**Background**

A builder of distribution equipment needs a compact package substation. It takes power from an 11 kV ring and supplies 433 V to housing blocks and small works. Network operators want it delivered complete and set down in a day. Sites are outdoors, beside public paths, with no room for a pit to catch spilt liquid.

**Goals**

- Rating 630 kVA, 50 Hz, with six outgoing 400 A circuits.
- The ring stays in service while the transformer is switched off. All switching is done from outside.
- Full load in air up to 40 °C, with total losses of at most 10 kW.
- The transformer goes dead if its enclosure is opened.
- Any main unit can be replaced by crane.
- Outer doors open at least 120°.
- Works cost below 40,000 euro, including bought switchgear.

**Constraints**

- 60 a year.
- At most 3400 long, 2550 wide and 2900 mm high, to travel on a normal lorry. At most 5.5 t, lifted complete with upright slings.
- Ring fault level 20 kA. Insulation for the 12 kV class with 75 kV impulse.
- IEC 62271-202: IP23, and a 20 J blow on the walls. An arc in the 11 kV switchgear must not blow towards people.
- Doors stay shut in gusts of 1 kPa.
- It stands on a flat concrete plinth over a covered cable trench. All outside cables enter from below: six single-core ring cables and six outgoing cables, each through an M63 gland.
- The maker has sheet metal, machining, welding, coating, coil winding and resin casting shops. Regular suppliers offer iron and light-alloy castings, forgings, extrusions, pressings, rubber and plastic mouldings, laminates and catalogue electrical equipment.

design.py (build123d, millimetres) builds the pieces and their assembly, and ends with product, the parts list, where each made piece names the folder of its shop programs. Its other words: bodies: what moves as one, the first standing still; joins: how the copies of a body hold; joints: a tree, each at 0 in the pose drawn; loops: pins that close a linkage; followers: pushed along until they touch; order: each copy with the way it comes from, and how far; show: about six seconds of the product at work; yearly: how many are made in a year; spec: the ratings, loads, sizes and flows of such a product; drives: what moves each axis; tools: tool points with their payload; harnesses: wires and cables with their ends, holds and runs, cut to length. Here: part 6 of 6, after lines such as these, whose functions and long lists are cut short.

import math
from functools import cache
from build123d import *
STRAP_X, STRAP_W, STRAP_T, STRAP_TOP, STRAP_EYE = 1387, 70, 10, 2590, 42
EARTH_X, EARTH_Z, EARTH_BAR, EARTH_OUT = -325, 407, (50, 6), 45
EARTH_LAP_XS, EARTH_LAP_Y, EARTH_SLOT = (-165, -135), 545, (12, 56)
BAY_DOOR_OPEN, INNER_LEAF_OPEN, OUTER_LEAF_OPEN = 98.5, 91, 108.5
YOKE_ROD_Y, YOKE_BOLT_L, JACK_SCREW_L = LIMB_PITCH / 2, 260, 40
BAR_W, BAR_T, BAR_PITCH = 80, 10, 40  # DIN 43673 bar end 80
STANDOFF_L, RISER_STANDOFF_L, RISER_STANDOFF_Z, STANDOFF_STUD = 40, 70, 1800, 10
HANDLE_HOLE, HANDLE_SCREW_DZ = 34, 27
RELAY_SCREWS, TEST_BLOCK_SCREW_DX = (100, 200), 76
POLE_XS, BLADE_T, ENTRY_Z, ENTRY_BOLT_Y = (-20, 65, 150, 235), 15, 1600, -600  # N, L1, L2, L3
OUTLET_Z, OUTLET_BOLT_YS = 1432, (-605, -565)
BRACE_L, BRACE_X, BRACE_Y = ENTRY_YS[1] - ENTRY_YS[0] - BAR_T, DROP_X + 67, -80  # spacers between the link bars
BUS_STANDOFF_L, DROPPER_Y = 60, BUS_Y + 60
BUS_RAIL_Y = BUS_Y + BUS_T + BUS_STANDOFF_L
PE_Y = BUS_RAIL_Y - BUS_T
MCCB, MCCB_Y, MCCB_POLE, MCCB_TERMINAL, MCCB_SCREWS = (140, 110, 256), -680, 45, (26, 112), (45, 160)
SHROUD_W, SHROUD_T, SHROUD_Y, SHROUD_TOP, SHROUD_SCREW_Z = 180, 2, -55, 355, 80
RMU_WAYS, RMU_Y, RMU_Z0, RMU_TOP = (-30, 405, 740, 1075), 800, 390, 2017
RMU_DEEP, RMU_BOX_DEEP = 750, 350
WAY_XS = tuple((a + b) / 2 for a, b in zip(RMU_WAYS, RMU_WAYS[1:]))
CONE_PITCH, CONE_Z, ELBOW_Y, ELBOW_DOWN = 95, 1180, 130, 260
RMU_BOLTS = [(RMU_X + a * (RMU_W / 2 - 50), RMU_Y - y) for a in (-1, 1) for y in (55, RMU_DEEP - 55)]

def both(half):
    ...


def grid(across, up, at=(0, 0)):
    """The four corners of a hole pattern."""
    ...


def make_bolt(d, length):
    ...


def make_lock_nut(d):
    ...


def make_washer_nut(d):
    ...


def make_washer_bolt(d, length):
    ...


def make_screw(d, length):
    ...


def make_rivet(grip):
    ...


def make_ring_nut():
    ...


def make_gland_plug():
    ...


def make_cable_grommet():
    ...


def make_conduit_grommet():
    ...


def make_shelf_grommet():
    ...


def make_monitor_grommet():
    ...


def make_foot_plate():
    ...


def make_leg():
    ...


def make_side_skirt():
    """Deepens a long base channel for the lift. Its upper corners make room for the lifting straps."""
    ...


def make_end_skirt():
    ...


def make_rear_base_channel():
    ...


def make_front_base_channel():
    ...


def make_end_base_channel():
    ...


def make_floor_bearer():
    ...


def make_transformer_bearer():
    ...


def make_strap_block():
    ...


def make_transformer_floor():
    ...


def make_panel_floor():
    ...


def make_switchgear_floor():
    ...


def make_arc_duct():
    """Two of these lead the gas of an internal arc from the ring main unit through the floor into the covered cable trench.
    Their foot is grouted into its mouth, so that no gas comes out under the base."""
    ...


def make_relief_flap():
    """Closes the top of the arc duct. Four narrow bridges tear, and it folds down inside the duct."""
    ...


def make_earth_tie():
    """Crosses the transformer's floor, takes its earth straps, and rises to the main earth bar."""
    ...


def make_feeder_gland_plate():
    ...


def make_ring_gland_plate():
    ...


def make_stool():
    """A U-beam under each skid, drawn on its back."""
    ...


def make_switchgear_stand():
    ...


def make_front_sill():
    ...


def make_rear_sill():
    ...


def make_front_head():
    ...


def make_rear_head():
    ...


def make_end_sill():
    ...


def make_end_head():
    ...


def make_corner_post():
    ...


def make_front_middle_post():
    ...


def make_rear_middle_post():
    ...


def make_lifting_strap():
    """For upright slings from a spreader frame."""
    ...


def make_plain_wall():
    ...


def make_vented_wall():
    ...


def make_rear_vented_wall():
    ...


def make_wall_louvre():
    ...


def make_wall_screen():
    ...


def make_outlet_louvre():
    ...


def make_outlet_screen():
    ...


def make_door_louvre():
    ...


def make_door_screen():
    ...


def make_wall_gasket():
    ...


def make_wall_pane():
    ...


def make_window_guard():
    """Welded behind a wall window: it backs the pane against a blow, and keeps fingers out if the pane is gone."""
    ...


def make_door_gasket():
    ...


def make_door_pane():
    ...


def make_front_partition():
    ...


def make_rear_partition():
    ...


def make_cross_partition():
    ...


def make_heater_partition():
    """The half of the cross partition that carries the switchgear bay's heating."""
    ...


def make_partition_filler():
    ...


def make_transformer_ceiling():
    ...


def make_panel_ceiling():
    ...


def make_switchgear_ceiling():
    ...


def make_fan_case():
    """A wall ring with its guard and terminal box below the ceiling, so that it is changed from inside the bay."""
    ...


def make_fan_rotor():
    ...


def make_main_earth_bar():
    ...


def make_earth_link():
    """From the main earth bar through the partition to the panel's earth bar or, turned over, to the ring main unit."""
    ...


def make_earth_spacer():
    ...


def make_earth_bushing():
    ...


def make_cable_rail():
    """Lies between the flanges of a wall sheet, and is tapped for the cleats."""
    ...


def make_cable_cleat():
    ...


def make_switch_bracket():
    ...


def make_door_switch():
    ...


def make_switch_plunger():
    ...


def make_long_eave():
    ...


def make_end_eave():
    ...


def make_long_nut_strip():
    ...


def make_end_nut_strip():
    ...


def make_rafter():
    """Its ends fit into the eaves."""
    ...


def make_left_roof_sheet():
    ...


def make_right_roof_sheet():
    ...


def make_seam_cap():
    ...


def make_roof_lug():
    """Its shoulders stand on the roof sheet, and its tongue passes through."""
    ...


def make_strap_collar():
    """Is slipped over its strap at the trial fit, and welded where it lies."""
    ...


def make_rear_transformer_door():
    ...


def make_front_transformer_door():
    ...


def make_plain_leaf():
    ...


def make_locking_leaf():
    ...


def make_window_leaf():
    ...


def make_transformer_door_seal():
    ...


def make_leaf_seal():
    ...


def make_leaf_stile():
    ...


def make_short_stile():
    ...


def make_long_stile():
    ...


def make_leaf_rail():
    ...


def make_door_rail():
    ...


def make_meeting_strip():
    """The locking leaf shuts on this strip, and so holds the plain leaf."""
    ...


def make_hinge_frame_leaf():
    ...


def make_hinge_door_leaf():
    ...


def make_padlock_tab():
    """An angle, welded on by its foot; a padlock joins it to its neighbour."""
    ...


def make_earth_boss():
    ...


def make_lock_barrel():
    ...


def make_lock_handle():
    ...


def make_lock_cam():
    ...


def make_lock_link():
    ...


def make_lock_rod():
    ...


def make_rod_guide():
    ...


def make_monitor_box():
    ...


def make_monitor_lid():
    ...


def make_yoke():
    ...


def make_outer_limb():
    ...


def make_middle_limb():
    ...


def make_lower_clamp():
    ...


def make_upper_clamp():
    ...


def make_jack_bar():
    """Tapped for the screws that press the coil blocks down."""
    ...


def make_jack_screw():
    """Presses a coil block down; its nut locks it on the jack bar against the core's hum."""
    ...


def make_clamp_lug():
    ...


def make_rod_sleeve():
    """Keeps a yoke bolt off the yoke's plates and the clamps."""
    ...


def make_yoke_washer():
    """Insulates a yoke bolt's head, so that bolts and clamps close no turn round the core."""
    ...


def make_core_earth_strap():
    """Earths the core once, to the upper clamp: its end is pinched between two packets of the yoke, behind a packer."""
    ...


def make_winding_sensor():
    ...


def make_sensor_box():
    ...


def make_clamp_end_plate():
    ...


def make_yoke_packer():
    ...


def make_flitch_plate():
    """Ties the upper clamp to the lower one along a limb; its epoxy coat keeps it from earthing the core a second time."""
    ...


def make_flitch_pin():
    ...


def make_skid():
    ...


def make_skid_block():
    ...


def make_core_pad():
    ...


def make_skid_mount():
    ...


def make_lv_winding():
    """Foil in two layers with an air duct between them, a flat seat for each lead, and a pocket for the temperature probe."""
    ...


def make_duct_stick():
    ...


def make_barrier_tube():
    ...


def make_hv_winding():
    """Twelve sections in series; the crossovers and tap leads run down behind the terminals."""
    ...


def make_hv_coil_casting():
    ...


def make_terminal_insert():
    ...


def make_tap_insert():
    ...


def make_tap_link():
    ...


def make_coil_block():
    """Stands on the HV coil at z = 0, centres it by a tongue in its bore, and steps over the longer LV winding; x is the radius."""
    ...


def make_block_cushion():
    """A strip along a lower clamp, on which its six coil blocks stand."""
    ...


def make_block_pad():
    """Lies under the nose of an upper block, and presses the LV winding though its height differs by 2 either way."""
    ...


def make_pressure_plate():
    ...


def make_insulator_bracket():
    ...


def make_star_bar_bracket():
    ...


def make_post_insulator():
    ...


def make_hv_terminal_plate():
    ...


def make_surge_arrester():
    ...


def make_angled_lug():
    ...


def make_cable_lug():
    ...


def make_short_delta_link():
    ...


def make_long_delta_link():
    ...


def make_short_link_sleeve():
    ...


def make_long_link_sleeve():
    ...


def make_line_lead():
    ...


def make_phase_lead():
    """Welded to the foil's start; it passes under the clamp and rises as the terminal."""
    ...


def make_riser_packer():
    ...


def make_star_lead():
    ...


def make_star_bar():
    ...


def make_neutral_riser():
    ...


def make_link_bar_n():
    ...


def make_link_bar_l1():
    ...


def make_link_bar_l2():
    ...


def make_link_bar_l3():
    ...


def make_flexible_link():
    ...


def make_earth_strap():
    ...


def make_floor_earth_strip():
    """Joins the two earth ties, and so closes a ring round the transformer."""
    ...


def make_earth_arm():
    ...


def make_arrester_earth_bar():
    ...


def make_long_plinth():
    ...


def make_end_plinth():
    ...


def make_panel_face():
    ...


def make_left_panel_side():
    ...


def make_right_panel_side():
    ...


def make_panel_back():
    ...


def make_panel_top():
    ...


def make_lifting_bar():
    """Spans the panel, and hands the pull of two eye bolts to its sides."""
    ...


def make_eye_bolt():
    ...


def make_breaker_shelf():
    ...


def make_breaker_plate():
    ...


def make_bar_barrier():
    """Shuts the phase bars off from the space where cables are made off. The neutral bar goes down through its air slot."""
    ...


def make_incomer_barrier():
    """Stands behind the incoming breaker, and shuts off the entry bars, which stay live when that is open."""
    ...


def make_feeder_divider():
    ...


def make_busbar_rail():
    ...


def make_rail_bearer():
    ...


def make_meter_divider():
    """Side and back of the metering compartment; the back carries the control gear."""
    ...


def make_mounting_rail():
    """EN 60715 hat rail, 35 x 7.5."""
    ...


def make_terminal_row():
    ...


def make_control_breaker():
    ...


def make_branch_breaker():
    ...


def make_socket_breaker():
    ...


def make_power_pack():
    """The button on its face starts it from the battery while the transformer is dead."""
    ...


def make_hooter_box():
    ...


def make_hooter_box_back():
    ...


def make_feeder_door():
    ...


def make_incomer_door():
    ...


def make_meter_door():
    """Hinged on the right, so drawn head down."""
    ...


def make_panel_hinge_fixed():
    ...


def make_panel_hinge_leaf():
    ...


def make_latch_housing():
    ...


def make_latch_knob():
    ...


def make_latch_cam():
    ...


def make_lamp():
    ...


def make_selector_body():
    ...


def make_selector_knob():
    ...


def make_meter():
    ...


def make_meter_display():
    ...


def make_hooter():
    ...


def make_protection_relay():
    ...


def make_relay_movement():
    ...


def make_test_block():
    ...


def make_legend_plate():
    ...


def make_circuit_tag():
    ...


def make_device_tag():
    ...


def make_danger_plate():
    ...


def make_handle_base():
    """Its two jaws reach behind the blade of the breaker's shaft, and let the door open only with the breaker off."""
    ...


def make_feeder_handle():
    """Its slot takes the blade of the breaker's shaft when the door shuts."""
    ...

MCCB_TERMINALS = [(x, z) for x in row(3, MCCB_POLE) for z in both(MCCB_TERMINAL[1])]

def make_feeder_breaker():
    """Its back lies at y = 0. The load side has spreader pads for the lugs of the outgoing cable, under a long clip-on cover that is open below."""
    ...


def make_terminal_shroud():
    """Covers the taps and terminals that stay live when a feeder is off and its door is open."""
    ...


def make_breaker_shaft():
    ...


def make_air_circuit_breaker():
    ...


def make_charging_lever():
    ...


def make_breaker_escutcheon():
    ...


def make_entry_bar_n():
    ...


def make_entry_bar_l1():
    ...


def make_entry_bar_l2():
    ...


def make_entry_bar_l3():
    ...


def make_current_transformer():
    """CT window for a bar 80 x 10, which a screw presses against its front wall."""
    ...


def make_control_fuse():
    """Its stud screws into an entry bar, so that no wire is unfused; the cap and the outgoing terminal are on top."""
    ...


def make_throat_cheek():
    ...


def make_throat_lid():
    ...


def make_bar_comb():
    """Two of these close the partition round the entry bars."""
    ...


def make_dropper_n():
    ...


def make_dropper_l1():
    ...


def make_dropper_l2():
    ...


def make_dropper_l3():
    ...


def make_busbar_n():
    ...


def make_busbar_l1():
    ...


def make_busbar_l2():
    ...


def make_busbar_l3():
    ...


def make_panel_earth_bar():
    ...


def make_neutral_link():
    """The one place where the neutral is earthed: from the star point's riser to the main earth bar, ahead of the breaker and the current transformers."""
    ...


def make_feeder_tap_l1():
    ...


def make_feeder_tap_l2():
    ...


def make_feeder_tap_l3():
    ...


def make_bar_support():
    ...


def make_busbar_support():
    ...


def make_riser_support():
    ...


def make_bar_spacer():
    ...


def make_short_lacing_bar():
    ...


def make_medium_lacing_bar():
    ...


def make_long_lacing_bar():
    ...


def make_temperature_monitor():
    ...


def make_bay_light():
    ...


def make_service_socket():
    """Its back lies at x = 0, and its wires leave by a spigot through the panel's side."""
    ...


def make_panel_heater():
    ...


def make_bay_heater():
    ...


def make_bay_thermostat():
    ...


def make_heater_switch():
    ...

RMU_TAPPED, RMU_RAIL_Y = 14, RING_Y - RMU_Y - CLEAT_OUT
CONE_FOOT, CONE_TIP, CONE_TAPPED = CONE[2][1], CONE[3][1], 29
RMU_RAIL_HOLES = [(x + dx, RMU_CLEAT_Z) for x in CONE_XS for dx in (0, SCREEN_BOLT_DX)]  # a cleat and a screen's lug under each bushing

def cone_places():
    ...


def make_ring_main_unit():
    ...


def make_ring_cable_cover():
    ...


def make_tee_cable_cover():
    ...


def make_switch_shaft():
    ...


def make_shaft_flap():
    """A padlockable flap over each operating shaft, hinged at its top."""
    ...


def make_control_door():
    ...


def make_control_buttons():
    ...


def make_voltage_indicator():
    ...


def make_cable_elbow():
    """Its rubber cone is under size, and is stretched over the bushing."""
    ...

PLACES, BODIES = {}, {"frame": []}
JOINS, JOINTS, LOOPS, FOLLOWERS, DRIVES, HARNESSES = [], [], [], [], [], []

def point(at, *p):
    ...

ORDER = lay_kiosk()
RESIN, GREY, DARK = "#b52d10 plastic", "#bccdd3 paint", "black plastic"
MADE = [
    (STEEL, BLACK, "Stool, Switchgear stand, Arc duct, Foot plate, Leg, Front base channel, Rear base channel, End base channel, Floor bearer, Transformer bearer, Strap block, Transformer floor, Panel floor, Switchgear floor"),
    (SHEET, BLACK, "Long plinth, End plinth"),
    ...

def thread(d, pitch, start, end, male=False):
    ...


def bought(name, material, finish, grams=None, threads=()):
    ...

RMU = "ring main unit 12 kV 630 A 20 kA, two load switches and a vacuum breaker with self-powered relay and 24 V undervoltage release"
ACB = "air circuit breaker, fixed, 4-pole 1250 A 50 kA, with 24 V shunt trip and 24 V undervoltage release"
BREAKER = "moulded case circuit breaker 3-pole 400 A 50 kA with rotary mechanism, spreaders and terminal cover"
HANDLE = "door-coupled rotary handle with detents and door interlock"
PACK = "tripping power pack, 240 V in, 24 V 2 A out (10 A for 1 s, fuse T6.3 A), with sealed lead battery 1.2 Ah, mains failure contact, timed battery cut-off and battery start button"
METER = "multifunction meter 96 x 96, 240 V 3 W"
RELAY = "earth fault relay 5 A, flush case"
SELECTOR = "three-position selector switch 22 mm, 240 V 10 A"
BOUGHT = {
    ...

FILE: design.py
    "Winding sensor": bought("Pt100 temperature probe in a glass fibre tube 6 x 120, with lead", "pultruded GRP", "white plastic", 20),
    "Sensor box": bought("terminal box 80 x 60 x 55 with nine terminals and two glands", "aluminium", "dark grey paint", 300),
    "Angled lug": bought("45 degree crimp lug 95 mm2 M12", "copper", "tin"),
    "Cable lug": bought("crimp lug 95 mm2 M12", "copper", "tin"),
    "Flexible link": bought("laminated flexible link 80 x 10 x 530, tinned copper in a clear 1 kV sleeve", "copper", "tin"),
    **{piece: bought(f"stand-off insulator {length} M8, 1 kV", "BMC", "#a3222a plastic", threads=[thread(8, 1.25, (0, 0, 0), (0, 0, -STANDOFF_STUD), True), thread(8, 1.25, (0, 0, length), (0, 0, length - 14))])
       for piece, length in (("Bar support", STANDOFF_L), ("Busbar support", BUS_STANDOFF_L), ("Riser support", RISER_STANDOFF_L))},
    "Bar spacer": bought(f"stand-off insulator {BRACE_L} M8 with long stud, 1 kV", "BMC", "#a3222a plastic",
                         threads=[thread(8, 1.25, (0, 0, 0), (0, 0, -BAR_T - STANDOFF_STUD), True), thread(8, 1.25, (0, 0, BRACE_L), (0, 0, BRACE_L - 14))]),
    **{f"{kind} link sleeve": bought(f"adhesive-lined heat-shrink busbar tube 12 kV, wall 3, {length} long", "TPE", "#c9796e plastic") for kind, length in (("Short", 860), ("Long", 1330))},
    "Control fuse": bought("busbar-mounted fuse holder, M8 stud, with fuse 10 x 38 gG 16 A 500 V 100 kA", "BMC", DARK, 90, [thread(8, 1.25, (0, 0, 0), (-BAR_T, 0, 0), True)]),
    "Current transformer": bought("current transformer 1000/5 A for bar 80 x 10", "PC", DARK, 600, [thread(5, 0.8, (0, 26, 0), (0, 7, 0))]),
    "Air circuit breaker": bought(ACB, "BMC", "#9fb4bd plastic", 52000, [
        *[thread(12, 1.75, (x - BLADE_T / 2, ENTRY_BOLT_Y, ENTRY_Z + dz), (x + BLADE_T / 2, ENTRY_BOLT_Y, ENTRY_Z + dz)) for x in POLE_XS for dz in both(BAR_PITCH / 2)],
        *[thread(12, 1.75, (x, y, OUTLET_Z), (x, y, OUTLET_Z + BLADE_T)) for x in POLE_XS for y in OUTLET_BOLT_YS]]),
    "Charging lever": bought(ACB, "PA6-GF30", DARK),
    "Breaker escutcheon": bought("clip-in door frame for air circuit breaker", "PC", "#8fa3b5 plastic"),
    "Feeder breaker": bought(BREAKER, "BMC", "dark grey plastic", 6500, [
        *[thread(10, 1.5, (x, -MCCB_TERMINAL[0], z), (x, -5, z)) for x, z in MCCB_TERMINALS[1::2]],
        thread(4, 0.7, (0, -MCCB[1], SHROUD_SCREW_Z), (0, 10 - MCCB[1], SHROUD_SCREW_Z))]),
    "Breaker shaft": bought(BREAKER, "steel", "zinc steel"),
    "Handle base": bought(HANDLE, "PC", "#a9b8c6 plastic", threads=[thread(4, 0.7, (0, 0, z), (0, -10, z)) for z in both(HANDLE_SCREW_DZ)]),
    "Feeder handle": bought(HANDLE, "PA6-GF30", "#1d262c plastic"),
    **{f"{colour} lamp": bought(f"LED pilot lamp 22 mm, {colour.lower()}, 240 V 1 W", "PC", f"{tint} plastic", threads=[thread(22, 1, (0, 0, 0), (0, 16, 0), True)])
       for colour, tint in (("Red", "#b01e3c"), ("Green", "#0fae84"), ("Blue", "#1446d8"), ("Amber", "#e8d23c"))},
    "Alarm lamp": bought("LED pilot lamp 22 mm, red, 24 V 1 W", "PC", "#b01e3c plastic", threads=[thread(22, 1, (0, 0, 0), (0, 16, 0), True)]),
    "Selector body": bought(SELECTOR, "PC", "#c4d2e6 plastic", threads=[thread(22, 1, (0, 0, 0), (0, 16, 0), True)]),
    "Selector knob": bought(SELECTOR, "PA6", DARK),
    "Meter": bought(METER, "PC", "#a9b8c6 plastic", 400),
    "Meter display": bought(METER, "PC", "#6b2038 plastic"),
    "Hooter": bought("panel hooter 96 x 96, 24 V 5 W", "ABS", "#f0605a plastic", 300),
    "Protection relay": bought(RELAY, "PC", "#d5dade plastic", 3500, [thread(4, 0.7, (x, 0, z), (x, -12, z)) for x, z in grid(*RELAY_SCREWS)]),
    "Relay movement": bought(RELAY, "PC", "#30343a plastic"),
    "Test block": bought("test terminal block, 3-phase 4-wire", "bakelite", DARK, threads=[thread(4, 0.7, (x, 0, 0), (x, -12, 0)) for x in both(TEST_BLOCK_SCREW_DX)]),
    "Mounting rail": bought("DIN rail 35 x 7.5 x 650", "steel", "zinc steel"),
    "Terminal row": bought("26 rail terminals and 10 earth terminals 4 mm2, with jumper bars", "PA6", "grey plastic"),
    "Control breaker": bought("miniature circuit breaker 3-pole 6 A", "PA6", "white plastic", 330),
    "Branch breaker": bought("miniature circuit breaker 1-pole 6 A", "PA6", "white plastic", 110),
    "Socket breaker": bought("residual current circuit breaker with overcurrent trip, 1-pole and neutral, 6 A 30 mA", "PA6", "white plastic", 220),
    "Power pack": bought(PACK, "PC", "grey plastic", 1900),
    "Ring main unit": bought(RMU, "steel", GREY, 380000, [
        *[thread(16, 2, point(at, 0, 0, CONE_TIP), point(at, 0, 0, CONE_TIP - CONE_TAPPED)) for at in cone_places()],
        *[thread(10, 1.5, (x, -PE_Y - RMU_Y, EARTH_Z), (x, -BUS_RAIL_Y - RMU_Y, EARTH_Z)) for x in EARTH_LAP_XS],
        *[thread(12, 1.75, (x, y - RMU_Y, RMU_Z0), (x, y - RMU_Y, RMU_Z0 + RMU_TAPPED)) for x, y in RMU_BOLTS],
        *[thread(8, 1.25, (x, RMU_RAIL_Y, z), (x, RMU_RAIL_Y - RMU_TAPPED, z)) for x, z in RMU_RAIL_HOLES]]),
    "Ring cable cover": bought(RMU, "steel", GREY),
    "Tee cable cover": bought(RMU, "steel", GREY),
    "Control door": bought(RMU, "steel", GREY),
    "Switch shaft": bought(RMU, "steel", "zinc steel"),
    "Shaft flap": bought(RMU, "PC", "#0c9c74 plastic"),
    "Control buttons": bought(RMU, "PC", DARK),
    "Voltage indicator": bought(RMU, "PC", "dark grey plastic"),
    "Cable elbow": bought("screened separable connector, cone C, 12 kV", "rubber EPDM", "black rubber", threads=[thread(16, 2, (0, 0, CONE_TIP), (0, 0, 80), True)]),
}

if __name__ == "__main__":
    assembly = Compound(children=[
        *[at * make_front_base_channel() for at in PLACES["Front base channel"]],  # Front base channel
        *[at * make_end_base_channel() for at in PLACES["End base channel"]],  # End base channel
        *[at * make_floor_bearer() for at in PLACES["Floor bearer"]],  # Floor bearer
        *[at * make_transformer_bearer() for at in PLACES["Transformer bearer"]],  # Transformer bearer
        *[at * make_rear_base_channel() for at in PLACES["Rear base channel"]],  # Rear base channel
        *[at * make_strap_block() for at in PLACES["Strap block"]],  # Strap block
        *[at * make_leg() for at in PLACES["Leg"]],  # Leg
        *[at * make_foot_plate() for at in PLACES["Foot plate"]],  # Foot plate
        *[at * make_side_skirt() for at in PLACES["Side skirt"]],  # Side skirt
        *[at * make_end_skirt() for at in PLACES["End skirt"]],  # End skirt
        *[at * make_transformer_floor() for at in PLACES["Transformer floor"]],  # Transformer floor
        *[at * make_panel_floor() for at in PLACES["Panel floor"]],  # Panel floor
        *[at * make_switchgear_floor() for at in PLACES["Switchgear floor"]],  # Switchgear floor
        *[at * make_stool() for at in PLACES["Stool"]],  # Stool
        *[at * make_earth_tie() for at in PLACES["Earth tie"]],  # Earth tie
        *[at * make_arc_duct() for at in PLACES["Arc duct"]],  # Arc duct
        *[at * make_switchgear_stand() for at in PLACES["Switchgear stand"]],  # Switchgear stand
        *[at * make_relief_flap() for at in PLACES["Relief flap"]],  # Relief flap
        *[at * make_feeder_gland_plate() for at in PLACES["Feeder gland plate"]],  # Feeder gland plate
        *[at * make_gland_plug() for at in PLACES["Gland plug"]],  # Gland plug
        *[at * make_ring_gland_plate() for at in PLACES["Ring gland plate"]],  # Ring gland plate
        *[at * make_front_sill() for at in PLACES["Front sill"]],  # Front sill
        *[at * make_end_sill() for at in PLACES["End sill"]],  # End sill
        *[at * make_rear_sill() for at in PLACES["Rear sill"]],  # Rear sill
        *[at * make_corner_post() for at in PLACES["Corner post"]],  # Corner post
        *[at * make_front_middle_post() for at in PLACES["Front middle post"]],  # Front middle post
        *[at * make_rear_middle_post() for at in PLACES["Rear middle post"]],  # Rear middle post
        *[at * make_vented_wall() for at in PLACES["Vented wall"]],  # Vented wall
        *[at * make_rear_vented_wall() for at in PLACES["Rear vented wall"]],  # Rear vented wall
        *[at * make_plain_wall() for at in PLACES["Plain wall"]],  # Plain wall
        *[at * make_front_partition() for at in PLACES["Front partition"]],  # Front partition
        *[at * make_rear_partition() for at in PLACES["Rear partition"]],  # Rear partition
        *[at * make_cross_partition() for at in PLACES["Cross partition"]],  # Cross partition
        *[at * make_heater_partition() for at in PLACES["Heater partition"]],  # Heater partition
        *[at * make_partition_filler() for at in PLACES["Partition filler"]],  # Partition filler
        *[at * make_front_head() for at in PLACES["Front head"]],  # Front head
        *[at * make_rear_head() for at in PLACES["Rear head"]],  # Rear head
        *[at * make_end_head() for at in PLACES["End head"]],  # End head
        *[at * make_lifting_strap() for at in PLACES["Lifting strap"]],  # Lifting strap
        *[at * make_padlock_tab() for at in PLACES["Padlock tab"]],  # Padlock tab
        *[at * make_earth_boss() for at in PLACES["Earth boss"]],  # Earth boss
        *[at * make_switch_bracket() for at in PLACES["Switch bracket"]],  # Switch bracket
        *[at * make_earth_spacer() for at in PLACES["Earth spacer"]],  # Earth spacer
        *[at * make_cable_rail() for at in PLACES["Cable rail"]],  # Cable rail
        *[at * make_wall_louvre() for at in PLACES["Wall louvre"]],  # Wall louvre
        *[at * make_wall_screen() for at in PLACES["Wall screen"]],  # Wall screen
        *[at * make_outlet_louvre() for at in PLACES["Outlet louvre"]],  # Outlet louvre
        *[at * make_outlet_screen() for at in PLACES["Outlet screen"]],  # Outlet screen
        *[at * make_medium_lacing_bar() for at in PLACES["Medium lacing bar"]],  # Medium lacing bar
        *[at * make_long_lacing_bar() for at in PLACES["Long lacing bar"]],  # Long lacing bar
        *[at * make_short_lacing_bar() for at in PLACES["Short lacing bar"]],  # Short lacing bar
        *[at * make_wall_gasket() for at in PLACES["Wall gasket"]],  # Wall gasket
        *[at * make_wall_pane() for at in PLACES["Wall pane"]],  # Wall pane
        *[at * make_window_guard() for at in PLACES["Window guard"]],  # Window guard
        *[at * make_earth_bushing() for at in PLACES["Earth bushing"]],  # Earth bushing
        *[at * make_switch_plunger() for at in PLACES["Switch plunger"]],  # Switch plunger
        *[at * make_door_switch() for at in PLACES["Door switch"]],  # Door switch
        *[at * make_cable_cleat() for at in PLACES["Cable cleat"]],  # Cable cleat
        *[at * make_cable_grommet() for at in PLACES["Cable grommet"]],  # Cable grommet
        *[at * make_conduit_grommet() for at in PLACES["Conduit grommet"]],  # Conduit grommet
        *[at * make_yoke() for at in PLACES["Yoke"]],  # Yoke
        *[at * make_outer_limb() for at in PLACES["Outer limb"]],  # Outer limb
        *[at * make_middle_limb() for at in PLACES["Middle limb"]],  # Middle limb
        *[at * make_flitch_plate() for at in PLACES["Flitch plate"]],  # Flitch plate
        *[at * make_rod_sleeve() for at in PLACES["Rod sleeve"]],  # Rod sleeve
        *[at * make_yoke_washer() for at in PLACES["Yoke washer"]],  # Yoke washer
        *[at * make_yoke_packer() for at in PLACES["Yoke packer"]],  # Yoke packer
        *[at * make_lower_clamp() for at in PLACES["Lower clamp"]],  # Lower clamp
        *[at * make_clamp_end_plate() for at in PLACES["Clamp end plate"]],  # Clamp end plate
        *[at * make_flitch_pin() for at in PLACES["Flitch pin"]],  # Flitch pin
        *[at * make_bolt(12, YOKE_BOLT_L) for at in PLACES["Yoke bolt"]],  # Yoke bolt
        *[at * make_jack_screw() for at in PLACES["Jack screw"]],  # Jack screw
        *[at * make_skid() for at in PLACES["Skid"]],  # Skid
        *[at * make_skid_block() for at in PLACES["Skid block"]],  # Skid block
        *[at * make_core_pad() for at in PLACES["Core pad"]],  # Core pad
        *[at * make_block_cushion() for at in PLACES["Block cushion"]],  # Block cushion
        *[at * make_coil_block() for at in PLACES["Coil block"]],  # Coil block
        *[at * make_lv_winding() for at in PLACES["LV winding"]],  # LV winding
        *[at * make_phase_lead() for at in PLACES["Phase lead"]],  # Phase lead
        *[at * make_star_lead() for at in PLACES["Star lead"]],  # Star lead
        *[at * make_duct_stick() for at in PLACES["Duct stick"]],  # Duct stick
        *[at * make_winding_sensor() for at in PLACES["Winding sensor"]],  # Winding sensor
        *[at * make_hv_winding() for at in PLACES["HV winding"]],  # HV winding
        *[at * make_terminal_insert() for at in PLACES["Terminal insert"]],  # Terminal insert
        *[at * make_tap_insert() for at in PLACES["Tap insert"]],  # Tap insert
        *[at * make_hv_coil_casting() for at in PLACES["HV coil casting"]],  # HV coil casting
        *[at * make_tap_link() for at in PLACES["Tap link"]],  # Tap link
        *[at * make_barrier_tube() for at in PLACES["Barrier tube"]],  # Barrier tube
        *[at * make_block_pad() for at in PLACES["Block pad"]],  # Block pad
        *[at * make_pressure_plate() for at in PLACES["Pressure plate"]],  # Pressure plate
        *[at * make_upper_clamp() for at in PLACES["Upper clamp"]],  # Upper clamp
        *[at * make_jack_bar() for at in PLACES["Jack bar"]],  # Jack bar
        *[at * make_insulator_bracket() for at in PLACES["Insulator bracket"]],  # Insulator bracket
        *[at * make_star_bar_bracket() for at in PLACES["Star bar bracket"]],  # Star bar bracket
        *[at * make_clamp_lug() for at in PLACES["Clamp lug"]],  # Clamp lug
        *[at * make_riser_support() for at in PLACES["Riser support"]],  # Riser support
        *[at * make_core_earth_strap() for at in PLACES["Core earth strap"]],  # Core earth strap
        *[at * make_sensor_box() for at in PLACES["Sensor box"]],  # Sensor box
        *[at * make_riser_packer() for at in PLACES["Riser packer"]],  # Riser packer
        *[at * make_bar_support() for at in PLACES["Bar support"]],  # Bar support
        *[at * make_busbar_support() for at in PLACES["Busbar support"]],  # Busbar support
        *[at * make_star_bar() for at in PLACES["Star bar"]],  # Star bar
        *[at * make_neutral_riser() for at in PLACES["Neutral riser"]],  # Neutral riser
        *[at * make_post_insulator() for at in PLACES["Post insulator"]],  # Post insulator
        *[at * make_hv_terminal_plate() for at in PLACES["HV terminal plate"]],  # HV terminal plate
        *[at * make_surge_arrester() for at in PLACES["Surge arrester"]],  # Surge arrester
        *[at * make_short_delta_link() for at in PLACES["Short delta link"]],  # Short delta link
        *[at * make_angled_lug() for at in PLACES["Angled lug"]],  # Angled lug
        *[at * make_long_delta_link() for at in PLACES["Long delta link"]],  # Long delta link
        *[at * make_short_link_sleeve() for at in PLACES["Short link sleeve"]],  # Short link sleeve
        *[at * make_long_link_sleeve() for at in PLACES["Long link sleeve"]],  # Long link sleeve
        *[at * make_line_lead() for at in PLACES["Line lead"]],  # Line lead
        *[at * make_cable_lug() for at in PLACES["Cable lug"]],  # Cable lug
        *[at * make_earth_arm() for at in PLACES["Earth arm"]],  # Earth arm
        *[at * make_floor_earth_strip() for at in PLACES["Floor earth strip"]],  # Floor earth strip
        *[at * make_skid_mount() for at in PLACES["Skid mount"]],  # Skid mount
        *[at * make_earth_strap() for at in PLACES["Earth strap"]],  # Earth strap
        *[at * make_arrester_earth_bar() for at in PLACES["Arrester earth bar"]],  # Arrester earth bar
        *[at * make_long_plinth() for at in PLACES["Long plinth"]],  # Long plinth
        *[at * make_end_plinth() for at in PLACES["End plinth"]],  # End plinth
        *[at * make_panel_face() for at in PLACES["Panel face"]],  # Panel face
        *[at * make_left_panel_side() for at in PLACES["Left panel side"]],  # Left panel side
        *[at * make_right_panel_side() for at in PLACES["Right panel side"]],  # Right panel side
        *[at * make_feeder_divider() for at in PLACES["Feeder divider"]],  # Feeder divider
        *[at * make_breaker_plate() for at in PLACES["Breaker plate"]],  # Breaker plate
        *[at * make_bar_barrier() for at in PLACES["Bar barrier"]],  # Bar barrier
        *[at * make_incomer_barrier() for at in PLACES["Incomer barrier"]],  # Incomer barrier
        *[at * make_rail_bearer() for at in PLACES["Rail bearer"]],  # Rail bearer
        *[at * make_breaker_shelf() for at in PLACES["Breaker shelf"]],  # Breaker shelf
        *[at * make_busbar_rail() for at in PLACES["Busbar rail"]],  # Busbar rail
        *[at * make_meter_divider() for at in PLACES["Meter divider"]],  # Meter divider
        *[at * make_lifting_bar() for at in PLACES["Lifting bar"]],  # Lifting bar
        *[at * make_shelf_grommet() for at in PLACES["Shelf grommet"]],  # Shelf grommet
        *[at * make_throat_cheek() for at in PLACES["Throat cheek"]],  # Throat cheek
        *[at * make_throat_lid() for at in PLACES["Throat lid"]],  # Throat lid

        *[at * make_panel_earth_bar() for at in PLACES["Panel earth bar"]],  # Panel earth bar
        *[at * make_busbar_n() for at in PLACES["Busbar N"]],  # Busbar N
        *[at * make_busbar_l1() for at in PLACES["Busbar L1"]],  # Busbar L1
        *[at * make_busbar_l2() for at in PLACES["Busbar L2"]],  # Busbar L2
        *[at * make_busbar_l3() for at in PLACES["Busbar L3"]],  # Busbar L3
        *[at * make_neutral_link() for at in PLACES["Neutral link"]],  # Neutral link
        *[at * make_feeder_breaker() for at in PLACES["Feeder breaker"]],  # Feeder breaker
        *[at * make_breaker_shaft() for at in PLACES["Breaker shaft"]],  # Breaker shaft
        *[at * make_feeder_tap_l1() for at in PLACES["Feeder tap L1"]],  # Feeder tap L1
        *[at * make_feeder_tap_l2() for at in PLACES["Feeder tap L2"]],  # Feeder tap L2
        *[at * make_feeder_tap_l3() for at in PLACES["Feeder tap L3"]],  # Feeder tap L3
        *[at * make_dropper_n() for at in PLACES["Dropper N"]],  # Dropper N
        *[at * make_dropper_l1() for at in PLACES["Dropper L1"]],  # Dropper L1
        *[at * make_dropper_l2() for at in PLACES["Dropper L2"]],  # Dropper L2
        *[at * make_dropper_l3() for at in PLACES["Dropper L3"]],  # Dropper L3
        *[at * make_air_circuit_breaker() for at in PLACES["Air circuit breaker"]],  # Air circuit breaker
        *[at * make_charging_lever() for at in PLACES["Charging lever"]],  # Charging lever
        *[at * make_terminal_shroud() for at in PLACES["Terminal shroud"]],  # Terminal shroud
        *[at * make_service_socket() for at in PLACES["Service socket"]],  # Service socket
        *[at * make_mounting_rail() for at in PLACES["Mounting rail"]],  # Mounting rail
        *[at * make_terminal_row() for at in PLACES["Terminal row"]],  # Terminal row
        *[at * make_control_breaker() for at in PLACES["Control breaker"]],  # Control breaker
        *[at * make_branch_breaker() for at in PLACES["Branch breaker"]],  # Branch breaker
        *[at * make_socket_breaker() for at in PLACES["Socket breaker"]],  # Socket breaker
        *[at * make_power_pack() for at in PLACES["Power pack"]],  # Power pack
        *[at * make_panel_heater() for at in PLACES["Panel heater"]],  # Panel heater
        *[at * make_bay_heater() for at in PLACES["Bay heater"]],  # Bay heater
        *[at * make_bay_thermostat() for at in PLACES["Bay thermostat"]],  # Bay thermostat
        *[at * make_heater_switch() for at in PLACES["Heater switch"]],  # Heater switch
        *[at * make_panel_back() for at in PLACES["Panel back"]],  # Panel back
        *[at * make_feeder_door() for at in PLACES["Feeder door"]],  # Feeder door
        *[at * make_panel_hinge_fixed() for at in PLACES["Panel hinge fixed"]],  # Panel hinge fixed
        *[at * make_panel_hinge_leaf() for at in PLACES["Panel hinge leaf"]],  # Panel hinge leaf
        *[at * make_latch_housing() for at in PLACES["Latch housing"]],  # Latch housing
        *[at * make_latch_knob() for at in PLACES["Latch knob"]],  # Latch knob
        *[at * make_latch_cam() for at in PLACES["Latch cam"]],  # Latch cam
        *[at * make_lamp() for at in PLACES["Red lamp"]],  # Red lamp
        *[at * make_lamp() for at in PLACES["Green lamp"]],  # Green lamp
        *[at * make_ring_nut() for at in PLACES["Ring nut"]],  # Ring nut
        *[at * make_danger_plate() for at in PLACES["Danger plate"]],  # Danger plate
        *[at * make_handle_base() for at in PLACES["Handle base"]],  # Handle base
        *[at * make_feeder_handle() for at in PLACES["Feeder handle"]],  # Feeder handle
        *[at * make_incomer_door() for at in PLACES["Incomer door"]],  # Incomer door
        *[at * make_breaker_escutcheon() for at in PLACES["Breaker escutcheon"]],  # Breaker escutcheon
        *[at * make_meter_door() for at in PLACES["Meter door"]],  # Meter door
        *[at * make_lamp() for at in PLACES["Blue lamp"]],  # Blue lamp
        *[at * make_lamp() for at in PLACES["Amber lamp"]],  # Amber lamp
        *[at * make_lamp() for at in PLACES["Alarm lamp"]],  # Alarm lamp
        *[at * make_meter() for at in PLACES["Meter"]],  # Meter
        *[at * make_meter_display() for at in PLACES["Meter display"]],  # Meter display
        *[at * make_selector_body() for at in PLACES["Selector body"]],  # Selector body
        *[at * make_selector_knob() for at in PLACES["Selector knob"]],  # Selector knob
        *[at * make_protection_relay() for at in PLACES["Protection relay"]],  # Protection relay
        *[at * make_relay_movement() for at in PLACES["Relay movement"]],  # Relay movement
        *[at * make_test_block() for at in PLACES["Test block"]],  # Test block
        *[at * make_legend_plate() for at in PLACES["Legend plate"]],  # Legend plate
        *[at * make_circuit_tag() for at in PLACES["Circuit tag"]],  # Circuit tag
        *[at * make_device_tag() for at in PLACES["Device tag"]],  # Device tag
        *[at * make_ring_main_unit() for at in PLACES["Ring main unit"]],  # Ring main unit
        *[at * make_voltage_indicator() for at in PLACES["Voltage indicator"]],  # Voltage indicator
        *[at * make_switch_shaft() for at in PLACES["Switch shaft"]],  # Switch shaft
        *[at * make_shaft_flap() for at in PLACES["Shaft flap"]],  # Shaft flap
        *[at * make_control_door() for at in PLACES["Control door"]],  # Control door
        *[at * make_control_buttons() for at in PLACES["Control buttons"]],  # Control buttons
        *[at * make_cable_elbow() for at in PLACES["Cable elbow"]],  # Cable elbow
        *[at * make_tee_cable_cover() for at in PLACES["Tee cable cover"]],  # Tee cable cover
        *[at * make_ring_cable_cover() for at in PLACES["Ring cable cover"]],  # Ring cable cover
        *[at * make_earth_link() for at in PLACES["Earth link"]],  # Earth link
        *[at * make_main_earth_bar() for at in PLACES["Main earth bar"]],  # Main earth bar
        *[at * make_entry_bar_n() for at in PLACES["Entry bar N"]],  # Entry bar N
        *[at * make_entry_bar_l1() for at in PLACES["Entry bar L1"]],  # Entry bar L1
        *[at * make_current_transformer() for at in PLACES["Current transformer"]],  # Current transformer
        *[at * make_control_fuse() for at in PLACES["Control fuse"]],  # Control fuse
        *[at * make_entry_bar_l2() for at in PLACES["Entry bar L2"]],  # Entry bar L2
        *[at * make_entry_bar_l3() for at in PLACES["Entry bar L3"]],  # Entry bar L3
        *[at * make_bar_comb() for at in PLACES["Bar comb"]],  # Bar comb
        *[at * make_link_bar_l3() for at in PLACES["Link bar L3"]],  # Link bar L3
        *[at * make_flexible_link() for at in PLACES["Flexible link"]],  # Flexible link
        *[at * make_bar_spacer() for at in PLACES["Bar spacer"]],  # Bar spacer
        *[at * make_link_bar_l2() for at in PLACES["Link bar L2"]],  # Link bar L2
        *[at * make_link_bar_l1() for at in PLACES["Link bar L1"]],  # Link bar L1
        *[at * make_link_bar_n() for at in PLACES["Link bar N"]],  # Link bar N
        *[at * make_panel_top() for at in PLACES["Panel top"]],  # Panel top
        *[at * make_hooter_box() for at in PLACES["Hooter box"]],  # Hooter box
        *[at * make_hooter_box_back() for at in PLACES["Hooter box back"]],  # Hooter box back
        *[at * make_hooter() for at in PLACES["Hooter"]],  # Hooter
        *[at * make_eye_bolt() for at in PLACES["Eye bolt"]],  # Eye bolt
        *[at * make_transformer_ceiling() for at in PLACES["Transformer ceiling"]],  # Transformer ceiling
        *[at * make_fan_case() for at in PLACES["Fan case"]],  # Fan case
        *[at * make_fan_rotor() for at in PLACES["Fan rotor"]],  # Fan rotor
        *[at * make_panel_ceiling() for at in PLACES["Panel ceiling"]],  # Panel ceiling
        *[at * make_bay_light() for at in PLACES["Bay light"]],  # Bay light
        *[at * make_switchgear_ceiling() for at in PLACES["Switchgear ceiling"]],  # Switchgear ceiling
        *[at * make_rafter() for at in PLACES["Rafter"]],  # Rafter
        *[at * make_long_eave() for at in PLACES["Long eave"]],  # Long eave
        *[at * make_long_nut_strip() for at in PLACES["Long nut strip"]],  # Long nut strip
        *[at * make_end_eave() for at in PLACES["End eave"]],  # End eave
        *[at * make_end_nut_strip() for at in PLACES["End nut strip"]],  # End nut strip
        *[at * make_left_roof_sheet() for at in PLACES["Left roof sheet"]],  # Left roof sheet
        *[at * make_strap_collar() for at in PLACES["Strap collar"]],  # Strap collar
        *[at * make_right_roof_sheet() for at in PLACES["Right roof sheet"]],  # Right roof sheet
        *[at * make_roof_lug() for at in PLACES["Roof lug"]],  # Roof lug
        *[at * make_seam_cap() for at in PLACES["Seam cap"]],  # Seam cap
        *[at * make_front_transformer_door() for at in PLACES["Front transformer door"]],  # Front transformer door
        *[at * make_short_stile() for at in PLACES["Short stile"]],  # Short stile
        *[at * make_door_rail() for at in PLACES["Door rail"]],  # Door rail
        *[at * make_rod_guide() for at in PLACES["Rod guide"]],  # Rod guide
        *[at * make_hinge_frame_leaf() for at in PLACES["Hinge frame leaf"]],  # Hinge frame leaf
        *[at * make_hinge_door_leaf() for at in PLACES["Hinge door leaf"]],  # Hinge door leaf
        *[at * make_door_louvre() for at in PLACES["Door louvre"]],  # Door louvre
        *[at * make_door_screen() for at in PLACES["Door screen"]],  # Door screen
        *[at * make_lock_barrel() for at in PLACES["Lock barrel"]],  # Lock barrel
        *[at * make_lock_handle() for at in PLACES["Lock handle"]],  # Lock handle
        *[at * make_lock_cam() for at in PLACES["Lock cam"]],  # Lock cam
        *[at * make_lock_rod() for at in PLACES["Lock rod"]],  # Lock rod
        *[at * make_lock_link() for at in PLACES["Lock link"]],  # Lock link
        *[at * make_transformer_door_seal() for at in PLACES["Transformer door seal"]],  # Transformer door seal
        *[at * make_rear_transformer_door() for at in PLACES["Rear transformer door"]],  # Rear transformer door
        *[at * make_long_stile() for at in PLACES["Long stile"]],  # Long stile
        *[at * make_monitor_box() for at in PLACES["Monitor box"]],  # Monitor box
        *[at * make_temperature_monitor() for at in PLACES["Temperature monitor"]],  # Temperature monitor
        *[at * make_monitor_grommet() for at in PLACES["Monitor grommet"]],  # Monitor grommet
        *[at * make_monitor_lid() for at in PLACES["Monitor lid"]],  # Monitor lid
        *[at * make_plain_leaf() for at in PLACES["Plain leaf"]],  # Plain leaf
        *[at * make_leaf_stile() for at in PLACES["Leaf stile"]],  # Leaf stile
        *[at * make_leaf_rail() for at in PLACES["Leaf rail"]],  # Leaf rail
        *[at * make_meeting_strip() for at in PLACES["Meeting strip"]],  # Meeting strip
        *[at * make_leaf_seal() for at in PLACES["Leaf seal"]],  # Leaf seal
        *[at * make_window_leaf() for at in PLACES["Window leaf"]],  # Window leaf
        *[at * make_door_gasket() for at in PLACES["Door gasket"]],  # Door gasket
        *[at * make_door_pane() for at in PLACES["Door pane"]],  # Door pane
        *[at * make_locking_leaf() for at in PLACES["Locking leaf"]],  # Locking leaf
        *[at * make_bolt(6, 16) for at in PLACES["Bolt M6x16"]],  # Bolt M6x16
        *[at * make_bolt(8, 16) for at in PLACES["Bolt M8x16"]],  # Bolt M8x16
        *[at * make_bolt(8, 20) for at in PLACES["Bolt M8x20"]],  # Bolt M8x20
        *[at * make_bolt(8, 25) for at in PLACES["Bolt M8x25"]],  # Bolt M8x25
        *[at * make_bolt(10, 25) for at in PLACES["Bolt M10x25"]],  # Bolt M10x25
        *[at * make_bolt(12, 25) for at in PLACES["Bolt M12x25"]],  # Bolt M12x25
        *[at * make_bolt(12, 30) for at in PLACES["Bolt M12x30"]],  # Bolt M12x30
        *[at * make_bolt(16, 40) for at in PLACES["Bolt M16x40"]],  # Bolt M16x40
        *[at * make_bolt(16, 50) for at in PLACES["Bolt M16x50"]],  # Bolt M16x50
        *[at * make_lock_nut(16) for at in PLACES["Lock nut M16"]],  # Lock nut M16
        *[at * make_rivet(8) for at in PLACES["Rivet 5x8"]],  # Rivet 5x8
        *[at * make_rivet(14) for at in PLACES["Rivet 5x14"]],  # Rivet 5x14
        *[at * make_screw(4, 10) for at in PLACES["Screw M4x10"]],  # Screw M4x10
        *[at * make_screw(5, 10) for at in PLACES["Screw M5x10"]],  # Screw M5x10
        *[at * make_screw(5, 30) for at in PLACES["Screw M5x30"]],  # Screw M5x30
        *[at * make_screw(6, 10) for at in PLACES["Screw M6x10"]],  # Screw M6x10
        *[at * make_screw(6, 16) for at in PLACES["Screw M6x16"]],  # Screw M6x16
        *[at * make_screw(6, 25) for at in PLACES["Screw M6x25"]],  # Screw M6x25
        *[at * make_screw(4.8, 13) for at in PLACES["Tapping screw 4.8x13"]],  # Tapping screw 4.8x13
        *[at * make_washer_bolt(6, 12) for at in PLACES["Washer bolt M6x12"]],  # Washer bolt M6x12
        *[at * make_washer_bolt(8, 16) for at in PLACES["Washer bolt M8x16"]],  # Washer bolt M8x16
        *[at * make_washer_bolt(8, 20) for at in PLACES["Washer bolt M8x20"]],  # Washer bolt M8x20
        *[at * make_washer_bolt(8, 30) for at in PLACES["Washer bolt M8x30"]],  # Washer bolt M8x30
        *[at * make_washer_bolt(10, 20) for at in PLACES["Washer bolt M10x20"]],  # Washer bolt M10x20
        *[at * make_washer_bolt(10, 25) for at in PLACES["Washer bolt M10x25"]],  # Washer bolt M10x25
        *[at * make_washer_bolt(10, 30) for at in PLACES["Washer bolt M10x30"]],  # Washer bolt M10x30
        *[at * make_washer_bolt(12, 20) for at in PLACES["Washer bolt M12x20"]],  # Washer bolt M12x20
        *[at * make_washer_bolt(12, 25) for at in PLACES["Washer bolt M12x25"]],  # Washer bolt M12x25
        *[at * make_washer_bolt(12, 30) for at in PLACES["Washer bolt M12x30"]],  # Washer bolt M12x30
        *[at * make_washer_bolt(12, 40) for at in PLACES["Washer bolt M12x40"]],  # Washer bolt M12x40
        *[at * make_washer_bolt(8, 16) for at in PLACES["Contact bolt M8x16"]],  # Contact bolt M8x16
        *[at * make_washer_nut(6) for at in PLACES["Washer nut M6"]],  # Washer nut M6
        *[at * make_washer_nut(8) for at in PLACES["Washer nut M8"]],  # Washer nut M8
        *[at * make_washer_nut(10) for at in PLACES["Washer nut M10"]],  # Washer nut M10
        *[at * make_washer_nut(12) for at in PLACES["Washer nut M12"]],  # Washer nut M12
    ])

# Supplies: the ring, 11 kV 630 A, feeds the transformer (33 A) through the ring main unit's breaker and the HV cables.
# The transformer gives 433 V 840 A through bars to the air circuit breaker, the busbars and six 400 A feeders.
# Its star point is earthed by the neutral link, whether the air circuit breaker is open or shut.
# "Metering and control" takes 250 V from three 16 A fuses on the entry bars to five 6 A breakers, each of which trips by itself: the meter's voltage inputs;
# control (the power pack and the lamps, those of the feeders by "Feeder lamps"); the two 60 W fans (by "Kiosk services"); the panel heater, the two bay lights and,
# through its switch and thermostat, the switchgear bay's 100 W heater (by "Kiosk services"); and, with a 30 mA trip, the service socket (by "Feeder lamps").
# The power pack's battery gives 24 V 2 A to the shunt trip, the alarm lamp, the hooter (by "Hooter lead"), and the monitor, the door switches and
# the undervoltage releases of the HV breaker and the air circuit breaker (by "Kiosk services"). It sounds the alarm if its own supply fails, and holds the release in for closing onto a dead transformer.
# After 30 minutes without supply it cuts its battery off to keep the charge; its button gives 5 minutes more, in which the HV breaker is closed.
# "Winding sensors" takes the three Pt100 probes to their box, and a screened cable goes on to the monitor.
product = {
    "name": "Compact package substation",
    "yearly": 60,
    "pieces": {**{piece: {"folder": piece.lower().replace(" ", "_"), "material": material, "finish": finish} for material, finish, pieces in MADE for piece in pieces.split(", ")}, **BOUGHT},
    "bodies": BODIES,
    "joins": JOINS,
    "joints": sorted(JOINTS, key=lambda j: j["on"] != "frame"),
    "loops": LOOPS,
    "followers": FOLLOWERS,
    "drives": DRIVES,
    "harnesses": HARNESSES,
    "order": ORDER,
    "show": [
        {"move": {"charging lever": 60, "feeder handle 1": 90, "selector 1": 45, **{f"feeder door 3 latch {k}": 90 for k in (1, 2, 3)}}, "seconds": 1},
        {"move": {"charging lever": 0, "feeder handle 1": 0, "feeder door 3": 90, "rear locking leaf": 90, "fan 1": 180, "fan 2": 180}, "seconds": 1.2},
        {"move": {"feeder door 3": 0, "rear plain leaf": 90, "rear transformer door": 100, "shaft flap 1": 90}, "seconds": 1.3},
        {"move": {"ring switch 1": 90, "front transformer door": -BAY_DOOR_OPEN, "front plain leaf": -INNER_LEAF_OPEN}, "seconds": 1.4},
        {"move": {"front transformer door lock": 90, "front locking leaf": -OUTER_LEAF_OPEN}, "seconds": 1.2},
        {"move": {"front locking leaf lock": 90}, "seconds": 0.4},
    ],
    "spec": {
        "grams": 4800000,
        "volts": 11000, "amps": 33, "hz": 50, "ka": 20, "bil_kv": 75, "watts_lost": 8700, "cooling": "AN", "ip": "IP23",
        "size": [None, None, STRAP_TOP],
        "work": [{"drive": f"{door} lock", "by": "hand", "out": f"{door} rod 1", "travel": 27} for door in ("front transformer door", "front locking leaf")],
        "hot": {"Panel heater-1": 65, "Bay heater-1": 70},
        "mates": [["Phase lead-1", "bar end 80"], ["Dropper L1-1", "bar end 50"], ["Mounting rail-1", "DIN rail"],
                  ["Ring main unit-1", "cone C", [WAY_XS[1], RMU_Y - RMU_BOX_DEEP + CONE_FOOT, CONE_Z], [0, 1, 0]],
                  ["Control breaker-1", "DIN foot"], ["Meter door-1", "cutout 96"], ["Feeder door-1", "22 mm hole"], ["Ring gland plate-1", "gland hole M63"],
                  ["Feeder gland plate-1", "gland hole M63"], ["Angled lug-1", "lug M12"]],
        "swap": {"pull": [0, 0, 1], "grip": "Lifting strap-1", "live": False, "tools": True},
    },
}
